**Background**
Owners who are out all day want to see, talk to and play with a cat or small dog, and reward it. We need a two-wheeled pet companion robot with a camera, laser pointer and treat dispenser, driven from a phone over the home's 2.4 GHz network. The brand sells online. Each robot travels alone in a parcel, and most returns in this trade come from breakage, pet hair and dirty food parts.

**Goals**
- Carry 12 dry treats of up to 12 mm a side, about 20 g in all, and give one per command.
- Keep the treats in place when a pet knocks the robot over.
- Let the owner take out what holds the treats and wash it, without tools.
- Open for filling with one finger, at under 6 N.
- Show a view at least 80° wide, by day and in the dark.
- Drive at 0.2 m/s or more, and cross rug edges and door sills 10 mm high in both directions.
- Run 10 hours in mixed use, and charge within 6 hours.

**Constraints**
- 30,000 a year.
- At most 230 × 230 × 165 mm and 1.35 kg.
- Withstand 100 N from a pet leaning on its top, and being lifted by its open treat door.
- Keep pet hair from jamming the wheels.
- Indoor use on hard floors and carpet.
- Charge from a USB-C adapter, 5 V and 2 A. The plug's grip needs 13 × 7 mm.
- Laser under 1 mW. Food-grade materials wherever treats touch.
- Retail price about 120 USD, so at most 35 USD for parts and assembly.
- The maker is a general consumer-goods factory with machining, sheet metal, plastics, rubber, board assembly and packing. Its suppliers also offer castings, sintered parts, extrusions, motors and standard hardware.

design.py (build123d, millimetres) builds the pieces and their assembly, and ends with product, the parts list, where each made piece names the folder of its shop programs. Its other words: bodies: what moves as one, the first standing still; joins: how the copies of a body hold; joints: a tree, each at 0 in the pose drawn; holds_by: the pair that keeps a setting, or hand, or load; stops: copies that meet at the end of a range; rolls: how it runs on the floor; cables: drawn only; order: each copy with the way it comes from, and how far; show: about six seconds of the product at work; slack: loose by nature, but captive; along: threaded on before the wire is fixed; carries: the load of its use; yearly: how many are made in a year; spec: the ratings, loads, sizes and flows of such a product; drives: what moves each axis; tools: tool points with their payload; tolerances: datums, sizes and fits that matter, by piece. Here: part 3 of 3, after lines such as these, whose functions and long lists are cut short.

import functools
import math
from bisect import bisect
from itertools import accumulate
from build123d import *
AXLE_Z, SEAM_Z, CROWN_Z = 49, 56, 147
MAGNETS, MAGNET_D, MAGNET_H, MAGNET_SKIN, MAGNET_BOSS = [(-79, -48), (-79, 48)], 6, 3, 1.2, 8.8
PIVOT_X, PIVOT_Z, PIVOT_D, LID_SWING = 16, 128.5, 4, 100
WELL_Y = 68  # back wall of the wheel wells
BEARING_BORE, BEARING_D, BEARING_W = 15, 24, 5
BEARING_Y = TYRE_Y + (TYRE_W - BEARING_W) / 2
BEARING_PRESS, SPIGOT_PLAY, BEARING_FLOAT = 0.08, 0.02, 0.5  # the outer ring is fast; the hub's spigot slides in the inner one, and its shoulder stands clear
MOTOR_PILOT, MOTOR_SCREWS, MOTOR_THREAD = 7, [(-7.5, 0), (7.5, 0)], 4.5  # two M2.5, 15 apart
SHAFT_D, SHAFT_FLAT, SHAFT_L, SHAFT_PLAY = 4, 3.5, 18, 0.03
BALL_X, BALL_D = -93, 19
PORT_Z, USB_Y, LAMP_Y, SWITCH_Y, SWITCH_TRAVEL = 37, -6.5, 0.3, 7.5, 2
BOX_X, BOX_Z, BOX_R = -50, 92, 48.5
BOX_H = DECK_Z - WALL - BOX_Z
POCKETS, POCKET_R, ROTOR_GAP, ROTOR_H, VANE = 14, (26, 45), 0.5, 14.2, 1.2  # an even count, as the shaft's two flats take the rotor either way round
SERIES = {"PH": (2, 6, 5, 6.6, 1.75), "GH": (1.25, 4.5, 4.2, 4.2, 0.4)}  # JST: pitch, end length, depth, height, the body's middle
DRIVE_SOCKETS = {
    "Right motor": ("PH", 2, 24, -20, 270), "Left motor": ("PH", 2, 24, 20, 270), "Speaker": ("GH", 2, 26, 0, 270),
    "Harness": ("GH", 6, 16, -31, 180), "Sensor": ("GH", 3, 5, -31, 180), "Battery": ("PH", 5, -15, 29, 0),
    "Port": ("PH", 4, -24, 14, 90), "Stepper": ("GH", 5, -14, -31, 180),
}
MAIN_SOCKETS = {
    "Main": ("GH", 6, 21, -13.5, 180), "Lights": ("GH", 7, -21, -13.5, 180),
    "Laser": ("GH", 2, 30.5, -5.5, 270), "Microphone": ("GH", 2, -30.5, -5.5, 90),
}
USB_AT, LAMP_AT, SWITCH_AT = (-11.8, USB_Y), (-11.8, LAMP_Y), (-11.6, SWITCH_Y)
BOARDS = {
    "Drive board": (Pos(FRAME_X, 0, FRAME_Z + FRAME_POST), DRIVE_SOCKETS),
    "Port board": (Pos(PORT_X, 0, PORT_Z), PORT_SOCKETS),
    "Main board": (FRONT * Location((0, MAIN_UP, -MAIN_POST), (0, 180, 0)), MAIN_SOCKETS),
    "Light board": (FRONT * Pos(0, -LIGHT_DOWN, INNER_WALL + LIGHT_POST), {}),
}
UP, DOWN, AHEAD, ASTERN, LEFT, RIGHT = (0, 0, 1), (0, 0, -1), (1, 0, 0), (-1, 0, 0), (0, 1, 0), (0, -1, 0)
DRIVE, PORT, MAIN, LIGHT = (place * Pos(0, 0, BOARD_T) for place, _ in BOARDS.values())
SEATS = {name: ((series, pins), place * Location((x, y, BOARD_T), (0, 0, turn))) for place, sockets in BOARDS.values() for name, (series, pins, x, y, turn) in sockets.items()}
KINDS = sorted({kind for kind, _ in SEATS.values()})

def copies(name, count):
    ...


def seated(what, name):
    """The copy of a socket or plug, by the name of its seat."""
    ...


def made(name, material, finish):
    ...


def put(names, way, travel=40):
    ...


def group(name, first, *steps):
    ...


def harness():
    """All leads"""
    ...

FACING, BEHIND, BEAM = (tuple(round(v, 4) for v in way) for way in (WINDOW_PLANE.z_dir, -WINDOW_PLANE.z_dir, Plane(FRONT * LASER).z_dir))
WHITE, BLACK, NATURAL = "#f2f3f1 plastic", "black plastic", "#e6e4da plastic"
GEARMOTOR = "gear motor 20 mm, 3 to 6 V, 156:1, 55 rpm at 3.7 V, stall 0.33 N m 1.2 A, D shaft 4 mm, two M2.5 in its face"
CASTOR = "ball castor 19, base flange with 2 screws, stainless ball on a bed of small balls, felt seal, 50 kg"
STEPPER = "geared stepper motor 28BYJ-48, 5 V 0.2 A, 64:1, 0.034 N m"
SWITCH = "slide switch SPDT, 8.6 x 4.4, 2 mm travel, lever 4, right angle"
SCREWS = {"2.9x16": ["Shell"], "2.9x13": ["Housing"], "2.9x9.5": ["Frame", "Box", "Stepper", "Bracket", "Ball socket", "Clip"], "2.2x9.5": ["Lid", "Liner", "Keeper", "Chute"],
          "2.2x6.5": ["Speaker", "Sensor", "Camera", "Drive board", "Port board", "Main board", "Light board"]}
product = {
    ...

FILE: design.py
    "pieces": {
        **made("Upper shell", "ABS", WHITE), **made("Lower shell", "PC-ABS", WHITE), **made("Lid", "ABS", WHITE), **made("Wheel cap", "PC-ABS", WHITE),
        **made("Window", "PC", "#101418 plastic"),  # smoked, not opaque
        **made("Tyre", "TPE", "black rubber"), **made("Wheel hub", "PC-ABS", BLACK), **made("Wheel housing", "PC-ABS", BLACK),
        **made("Hinge arm", "PA6-GF30", WHITE), **made("Hinge keeper", "ABS", WHITE), **made("Magnet cap", "ABS", WHITE),
        **made("Hub insert", "sintered steel", "steel"), **made("Speaker clamp", "PC-ABS", BLACK), **made("Inner frame", "PC-ABS", BLACK),
        **made("Battery pad", "foam", "black foam"), **made("Speaker gasket", "foam", "black foam"),
        # The dispenser's resins are food grades, and so are the ABS and the nylon round its opening
        **made("Treat box", "PP", NATURAL), **made("Pocket rotor", "acetal (POM)", NATURAL), **made("Chute", "PP", NATURAL), **made("Chute cover", "PP", NATURAL),
        **made("Treat tray", "PP", NATURAL), **made("Lid liner", "PP", NATURAL),
        **made("Camera bracket", "PC-ABS", BLACK), **made("Lens hood", "silicone", "black rubber"), **made("Microphone boot", "silicone", "black rubber"), **made("Light guide", "PC", "clear"),
        **made("Drive board", "FR4", "green"), **made("Port board", "FR4", "green"), **made("Main board", "FR4", "green"), **made("Light board", "FR4", "black"),
        "Gearmotor": {"bought": GEARMOTOR, "material": "steel", "finish": "zinc steel", "grams": 45,
                      "threads": [{"male": False, "d": 2.5, "pitch": 0.45, "from": [x, y, 0], "to": [x, y, -MOTOR_THREAD]} for x, y in MOTOR_SCREWS]},
        "Gearmotor shaft": {"bought": GEARMOTOR, "material": "steel", "finish": "steel", "grams": 2,
                            "threads": [{"male": False, "d": 2, "pitch": 0.4, "from": [0, 0, SHAFT_L], "to": [0, 0, SHAFT_L - 7.5]}]},
        "Stepper": {"bought": STEPPER, "material": "zinc steel", "finish": "zinc steel", "grams": 40},
        "Stepper shaft": {"bought": STEPPER, "material": "steel", "finish": "steel", "grams": 2},
        "Pocket sensor": {"bought": "slotted optical sensor 3.3 V 10 mA, slot 4 mm, with ears and lead", "material": "PC", "finish": BLACK, "grams": 2},
        "Bearing inner ring": {"bought": "BEARING 6802"}, "Bearing outer ring": {"bought": "BEARING 6802"},
        "Ball socket": {"bought": CASTOR, "material": "zinc steel", "finish": "zinc steel", "grams": 62},
        "Ball": {"bought": CASTOR, "material": "stainless steel", "finish": "chrome", "grams": 28},
        "Loom clip": {"bought": "nylon P-clip 5 mm, 10 wide, M3, black", "material": "PA6", "finish": BLACK, "grams": 0.6},
        "Antenna socket": {"bought": "U.FL coaxial socket", "material": "brass", "finish": "gold", "grams": 0.02},
        "Antenna plug": {"bought": "U.FL coaxial plug", "material": "brass", "finish": "gold", "grams": 0.05},
        "Magnet": {"bought": f"MAGNET {MAGNET_D}x{MAGNET_H}"},
        "Battery": {"bought": "lithium-ion battery pack 3.7 V 4400 mAh, two 18650, with protection and thermistor", "material": "steel", "finish": "blue plastic", "grams": 95},
        "Speaker": {"bought": "film-cone speaker 36 mm, 8 ohm 1 W", "material": "zinc steel", "finish": "zinc steel", "grams": 9},
        "Camera": {"bought": "camera module 1080p 3.3 V 0.3 W, M12 lens 90 degrees, switched infrared filter", "material": "PC", "finish": BLACK, "grams": 12},
        "Laser": {"bought": "red laser module 650 nm, under 1 mW, 3 V 20 mA, barrel 6 x 14", "material": "brass", "finish": "brass", "grams": 2},
        "Microphone": {"bought": "electret microphone 6027, 2 V 0.5 mA", "material": "aluminium", "finish": "aluminium", "grams": 0.25},
        "Antenna": {"bought": "self-adhesive foil antenna 2.4 GHz, 30 x 7, with coaxial lead", "material": "polyimide", "finish": BLACK, "grams": 0.5},
        "USB socket": {"bought": "USB-C receptacle, 6 pins, 5 V 3 A", "material": "stainless steel", "finish": "stainless steel", "grams": 0.6},
        "Power switch": {"bought": SWITCH, "material": "zinc steel", "finish": "zinc steel", "grams": 0.37},
        "Switch lever": {"bought": SWITCH, "material": "pom", "finish": BLACK, "grams": 0.04},
        **{f"{what} {series}{pins}": {"bought": f"JST {series} {what.lower()}, {pins} pins, {SERIES[series][0]} mm pitch", "material": "PA6", "finish": NATURAL} for what in ("Socket", "Plug") for series, pins in KINDS},
        **{f"{use} screw": {"bought": f"TAPPING {size}"} for size, uses in SCREWS.items() for use in uses},
        "Hub screw": {"bought": "ISO7045 M2x12"}, "Motor screw": {"bought": "ISO7045 M2.5x6"},  # both with a nylon locking patch
    },
    "bodies": {
        "body": ["Lower shell-1", "Upper shell-1"],
        **{f"{side} wheel": [f"{name}-{k}" for name in ("Wheel hub", "Hub insert", "Tyre", "Wheel cap", "Hub screw", "Gearmotor shaft", "Bearing inner ring")] for k, side in ((1, "right"), (2, "left"))},
        "ball": ["Ball-1"],
        "rotor": ["Pocket rotor-1", "Stepper shaft-1"],
        "lid": ["Lid-1", "Hinge arm-1", *copies("Lid screw", 3), "Lid liner-1", *copies("Liner screw", 3), *copies("Magnet", 2), *copies("Magnet cap", 2)],
        "switch lever": ["Switch lever-1"],
    },
    "joins": [  # pad, gasket and antenna are self-adhesive; tyres, hood and boot grip by their stretch
        ["Window-1", "Upper shell-1", "glue"], ["Antenna-1", "Upper shell-1", "glue"], ["Magnet-3", "Upper shell-1", "glue"], ["Magnet-4", "Upper shell-1", "glue"],
        *([f"{a}-{k}", f"{b}-{k}", how] for k in (1, 2) for a, b, how in (("Tyre", "Wheel hub", "press"), ("Wheel cap", "Wheel hub", "snap"),
                                                                        ("Hub insert", "Wheel hub", "press"), ("Bearing outer ring", "Wheel housing", "press"))),
        *([name, "Lid-1", "weld"] for name in copies("Magnet cap", 2)),
        ["Battery pad-1", "Inner frame-1", "glue"], ["Speaker gasket-1", "Lower shell-1", "glue"], ["Chute cover-1", "Chute-1", "weld"],
        ["Pocket rotor-1", "Stepper shaft-1", "rests"],  # on the shaft's shoulders, turned by its flats
        ["Treat tray-1", "Treat box-1", "rests"],
        ["Laser-1", "Camera bracket-1", "glue"], ["Lens hood-1", "Camera-1", "press"], ["Light guide-1", "Light board-1", "glue"],
        ["Microphone boot-1", "Window-1", "press"], ["Microphone-1", "Microphone boot-1", "press"],
        ["USB socket-1", "Port board-1", "solder"], ["Power switch-1", "Port board-1", "solder"],
        ["Antenna socket-1", "Main board-1", "solder"], ["Antenna plug-1", "Antenna socket-1", "press"],
        *([seated("Socket", name), f"{board}-1", "solder"] for board, (_, sockets) in BOARDS.items() for name in sockets),
        *([seated("Plug", name), seated("Socket", name), "press"] for name in SEATS),  # a plug holds by its contacts and its lock
    ],

    "joints": [
        *({"name": f"{side} wheel", "type": "hinge", "on": "body", "moves": f"{side} wheel", "at": [0, y, AXLE_Z], "axis": LEFT} for side, y in (("right", -WELL_Y), ("left", WELL_Y))),
        {"name": "rear ball", "type": "ball", "on": "body", "moves": "ball", "at": [BALL_X, 0, BALL_D / 2], "axis": LEFT, "slack": True},
        {"name": "treat rotor", "type": "hinge", "on": "body", "moves": "rotor", "at": [BOX_X, 0, BOX_Z], "axis": UP},
        # Two pairs of magnets hold the lid shut, with 3.7 N at the finger's lip; open, it leans on its stop past centre
        {"name": "lid", "type": "hinge", "on": "body", "moves": "lid", "at": [PIVOT_X, 0, PIVOT_Z], "axis": LEFT, "range": [0, LID_SWING], "holds_by": "hand"},
        {"name": "power switch", "type": "slide", "on": "body", "moves": "switch lever", "at": list((PORT * Pos(*SWITCH_AT, 2.2)).position), "axis": RIGHT, "range": [0, SWITCH_TRAVEL]},
    ],
    "tolerances": {  # the two seats of bearing 6802, as moulded
        "Wheel housing": {"features": [{"at": [0, BEARING_Y + BEARING_W / 2, AXLE_Z + (BEARING_D - BEARING_PRESS) / 2], "size": [-0.07, 0.07]}]},
        "Wheel hub": {"features": [{"at": [(BEARING_BORE - SPIGOT_PLAY) / 2, 0, BEARING_Y + BEARING_W - 1], "size": "h11"}]},
    },
    "stops": [{"joint": "lid", "at": 0, "between": ["Magnet cap-1", "Upper shell-1"]}, {"joint": "lid", "at": LID_SWING, "between": ["Hinge arm-1", "Upper shell-1"]}],
    # The controller reads each wheel motor's current. It cuts a motor that stalls for half a second, and both when commands stop for as long.
    # It ramps the speed at 2 m/s2, under the 4.4 that would lift the tail, and holds the backward torque to 0.15 N m a wheel, under the 0.155 that would lift it against a sill.
    "drives": [  # a wheel's peak is its stall at 3.7 V less the drop in bridge, shunt, fuse and leads; its speed is without load
        *({"joint": f"{side} wheel", "by": [f"Gearmotor-{k}", f"Gearmotor shaft-{k}"], "rated": 0.1, "peak": 0.29, "speed": 330} for k, side in ((1, "right"), (2, "left"))),
        {"joint": "treat rotor", "by": ["Stepper-1", "Stepper shaft-1"], "rated": 0.034, "peak": 0.034, "speed": 60},
    ],
    "tools": [{"on": "Treat box-1", "at": [BOX_X, 0, BOX_Z + BOX_H / 2], "payload_kg": 0.02}],
    "rolls": {"along": AHEAD, "wheels": [["right wheel", "Tyre-1"], ["left wheel", "Tyre-2"]]},
    # Rails
    #   5 V, 2 A from the USB-C socket, by the port lead to the drive board: 1 A through the charger, which reads the pack's thermistor, and the rest through a diode to the loads
    #     while the adapter is in, a transistor parts the pack from the loads, so that the charge ends, and the controller keeps the wheels still
    #   3.7 V, 3.5 A at most from the pack, by the battery lead to the 4 A fuse and the power transistor; the slide switch in the tail works its gate by the port lead and cuts every load
    #   5 V, 0.3 A from the step-up converter behind a 1 A fuse, for the stepper; 3.3 V, 0.1 A for the controller and the pocket sensor
    #   3.7 V, 0.35 A in the mean and 0.9 A in bursts, by a 1 A fuse and the harness to the main board, which makes 3.3, 1.8 and 1.2 V, and a quiet 3 V for the microphone
    # Loads
    #   wheel motors, 1.2 A stalled: a DRV8837 bridge of 1.8 A and a shunt each, two wires each; the bridge is the brake
    #   stepper, 0.2 A: ULN2003, five wires; pocket sensor: a controller input, three wires
    #   speaker: the main board's amplifier, by the harness and two wires; antenna: coaxial lead
    #   camera, and its infrared filter's coil, 0.15 A pulses from a DRV8837: flat cable
    #   laser and microphone: two wires each; night lamps, indicators and light sensor: seven wires
    # Run time: processor 0.6 W, camera 0.3, radio 0.25, converters 0.15, wheels 1.2 W for a sixth of the time, all else 0.1: 1.6 W in the mean, 10 h from 16.3 Wh
    "cables": harness(),
    "order": [
        {"put": ["Lower shell-1"]},
        put(["Ball socket-1", "Ball-1"], DOWN), put(copies("Ball socket screw", 2), DOWN),  # from outside, so that the owner can take it off to clean it
        put("Speaker gasket-1", UP, 80), put("Speaker-1", UP, 80), put("Speaker clamp-1", UP, 80), put(copies("Speaker screw", 2), UP, 80),
        group("port", "Port board-1", put("USB socket-1", UP), put(["Power switch-1", "Switch lever-1"], UP), put(seated("Socket", "Port lead"), UP)),
        {"put": ["@port"], "path": [[5, 0, 0], [0, 0, 60]]}, put(copies("Port board screw", 2), UP, 60),
        *(step for k, inward, outward in ((1, LEFT, RIGHT), (2, RIGHT, LEFT)) for step in (
            group(f"drive {k}", f"Wheel housing-{k}", put([f"Gearmotor-{k}", f"Gearmotor shaft-{k}"], inward), put(copies("Motor screw", 2 * k)[-2:], outward),
                  put([f"Bearing inner ring-{k}", f"Bearing outer ring-{k}"], outward)), put(f"@drive {k}", UP, 60))),
        put(copies("Housing screw", 8), UP, 70),
        put("Battery-1", UP, 80),
        group("frame", "Inner frame-1", put("Battery pad-1", DOWN)), put("@frame", UP, 80), put(copies("Frame screw", 4), UP, 80),
        group("drive electronics", "Drive board-1", put([seated("Socket", name) for name in DRIVE_SOCKETS], UP)),
        put("@drive electronics", UP, 70), put(copies("Drive board screw", 4), UP, 70),
        put([seated("Plug", name) for name in ("Right motor", "Left motor", "Speaker", "Port", "Port lead")], UP, 70),
        group("face", "Window-1", group("ear", "Microphone boot-1", put("Microphone-1", BEHIND)), put("@ear", BEHIND)),
        group("hood", "Lid-1", put(copies("Magnet", 2), DOWN), put(copies("Magnet cap", 2), DOWN)),
        group("lamps", "Light board-1", put("Light guide-1", AHEAD)),
        group("video electronics", "Main board-1", put(["Antenna socket-1", *(seated("Socket", name) for name in MAIN_SOCKETS)], ASTERN)),
        group("front module", "Camera bracket-1", put("Laser-1", BEAM), put("Camera-1", ASTERN, 50), put(copies("Camera screw", 2), ASTERN),
              put("@lamps", AHEAD), put(copies("Light board screw", 2), AHEAD), put("Lens hood-1", AHEAD),
              put("@video electronics", ASTERN), put(copies("Main board screw", 4), ASTERN), put(["Antenna plug-1", *(seated("Plug", name) for name in ("Main", "Lights", "Laser"))], ASTERN)),
        group("slide", "Chute-1", put("Chute cover-1", UP, 70)),
        group("dispenser", "Treat box-1", put(["Stepper-1", "Stepper shaft-1"], DOWN), put(copies("Stepper screw", 2), DOWN),
              put("Pocket sensor-1", DOWN), put(copies("Sensor screw", 2), DOWN), put("Treat tray-1", UP), put("Pocket rotor-1", UP)),
        group("top", "Upper shell-1", put(["Magnet-3", "Magnet-4"], DOWN, 70), put("@face", FACING, 60),
              put("Hinge arm-1", DOWN, 90), put("Hinge keeper-1", DOWN, 90), put(copies("Keeper screw", 2), DOWN, 90),
              put("@hood", UP, 50), put(copies("Lid screw", 3), DOWN, 100), put("Lid liner-1", DOWN, 90), put(copies("Liner screw", 3), DOWN, 100),
              put("@front module", DOWN, 80), put(copies("Bracket screw", 4), DOWN, 60),
              # The antenna hangs on the module by its lead and is stuck on now; the microphone is plugged in while the dome is still empty behind the board
              put("Antenna-1", DOWN, 70), {"put": [seated("Plug", "Microphone")], "path": [[-12, 0, 0], [0, 0, -60]]},
              put("@dispenser", DOWN, 80), put(copies("Box screw", 4), DOWN, 60), put("@slide", DOWN, 50), put(copies("Chute screw", 2), DOWN, 80),
              put("Loom clip-2", DOWN, 60), put("Clip screw-2", DOWN, 60)),
        # The top lies upturned beside the base while its loom is plugged in and clipped down, and the battery is plugged in last
        put([seated("Plug", name) for name in ("Stepper", "Sensor", "Harness")], UP, 70), put("Loom clip-1", UP, 60), put("Clip screw-1", UP, 60), put(seated("Plug", "Battery"), UP, 70),
        put("@top", UP, 100), put(copies("Shell screw", 6), DOWN, 100),
        *(step for k, side in ((1, RIGHT), (2, LEFT)) for step in (
            group(f"wheel {k}", f"Wheel hub-{k}", put(f"Hub insert-{k}", side), put(f"Tyre-{k}", side)), put(f"@wheel {k}", side), put(f"Hub screw-{k}", side), put(f"Wheel cap-{k}", side))),
    ],
    "show": [
        {"move": {"power switch": SWITCH_TRAVEL}, "seconds": 0.3},
        {"light": True, "seconds": 0.3},
        {"move": {"roll": 300}, "seconds": 1.5},
        {"move": {"lid": LID_SWING}, "seconds": 1},
        {"move": {"treat rotor": 4 * 360 / POCKETS}, "seconds": 1.9},
        {"move": {"lid": 0}, "seconds": 0.8},
        {"move": {"roll": 0}, "seconds": 1.5},
    ],
    "carries": [{"on": ["Lid-1"], "newtons": 100}],  # a pet leans on it
    "spec": {"size": [204, 207, 147], "grams": 1170, "volts": 3.7, "watts": 5, "run_hours": 10,
             "loads": [{"joint": "lid", "newtons": 12}]},  # lifted by its open lid
}
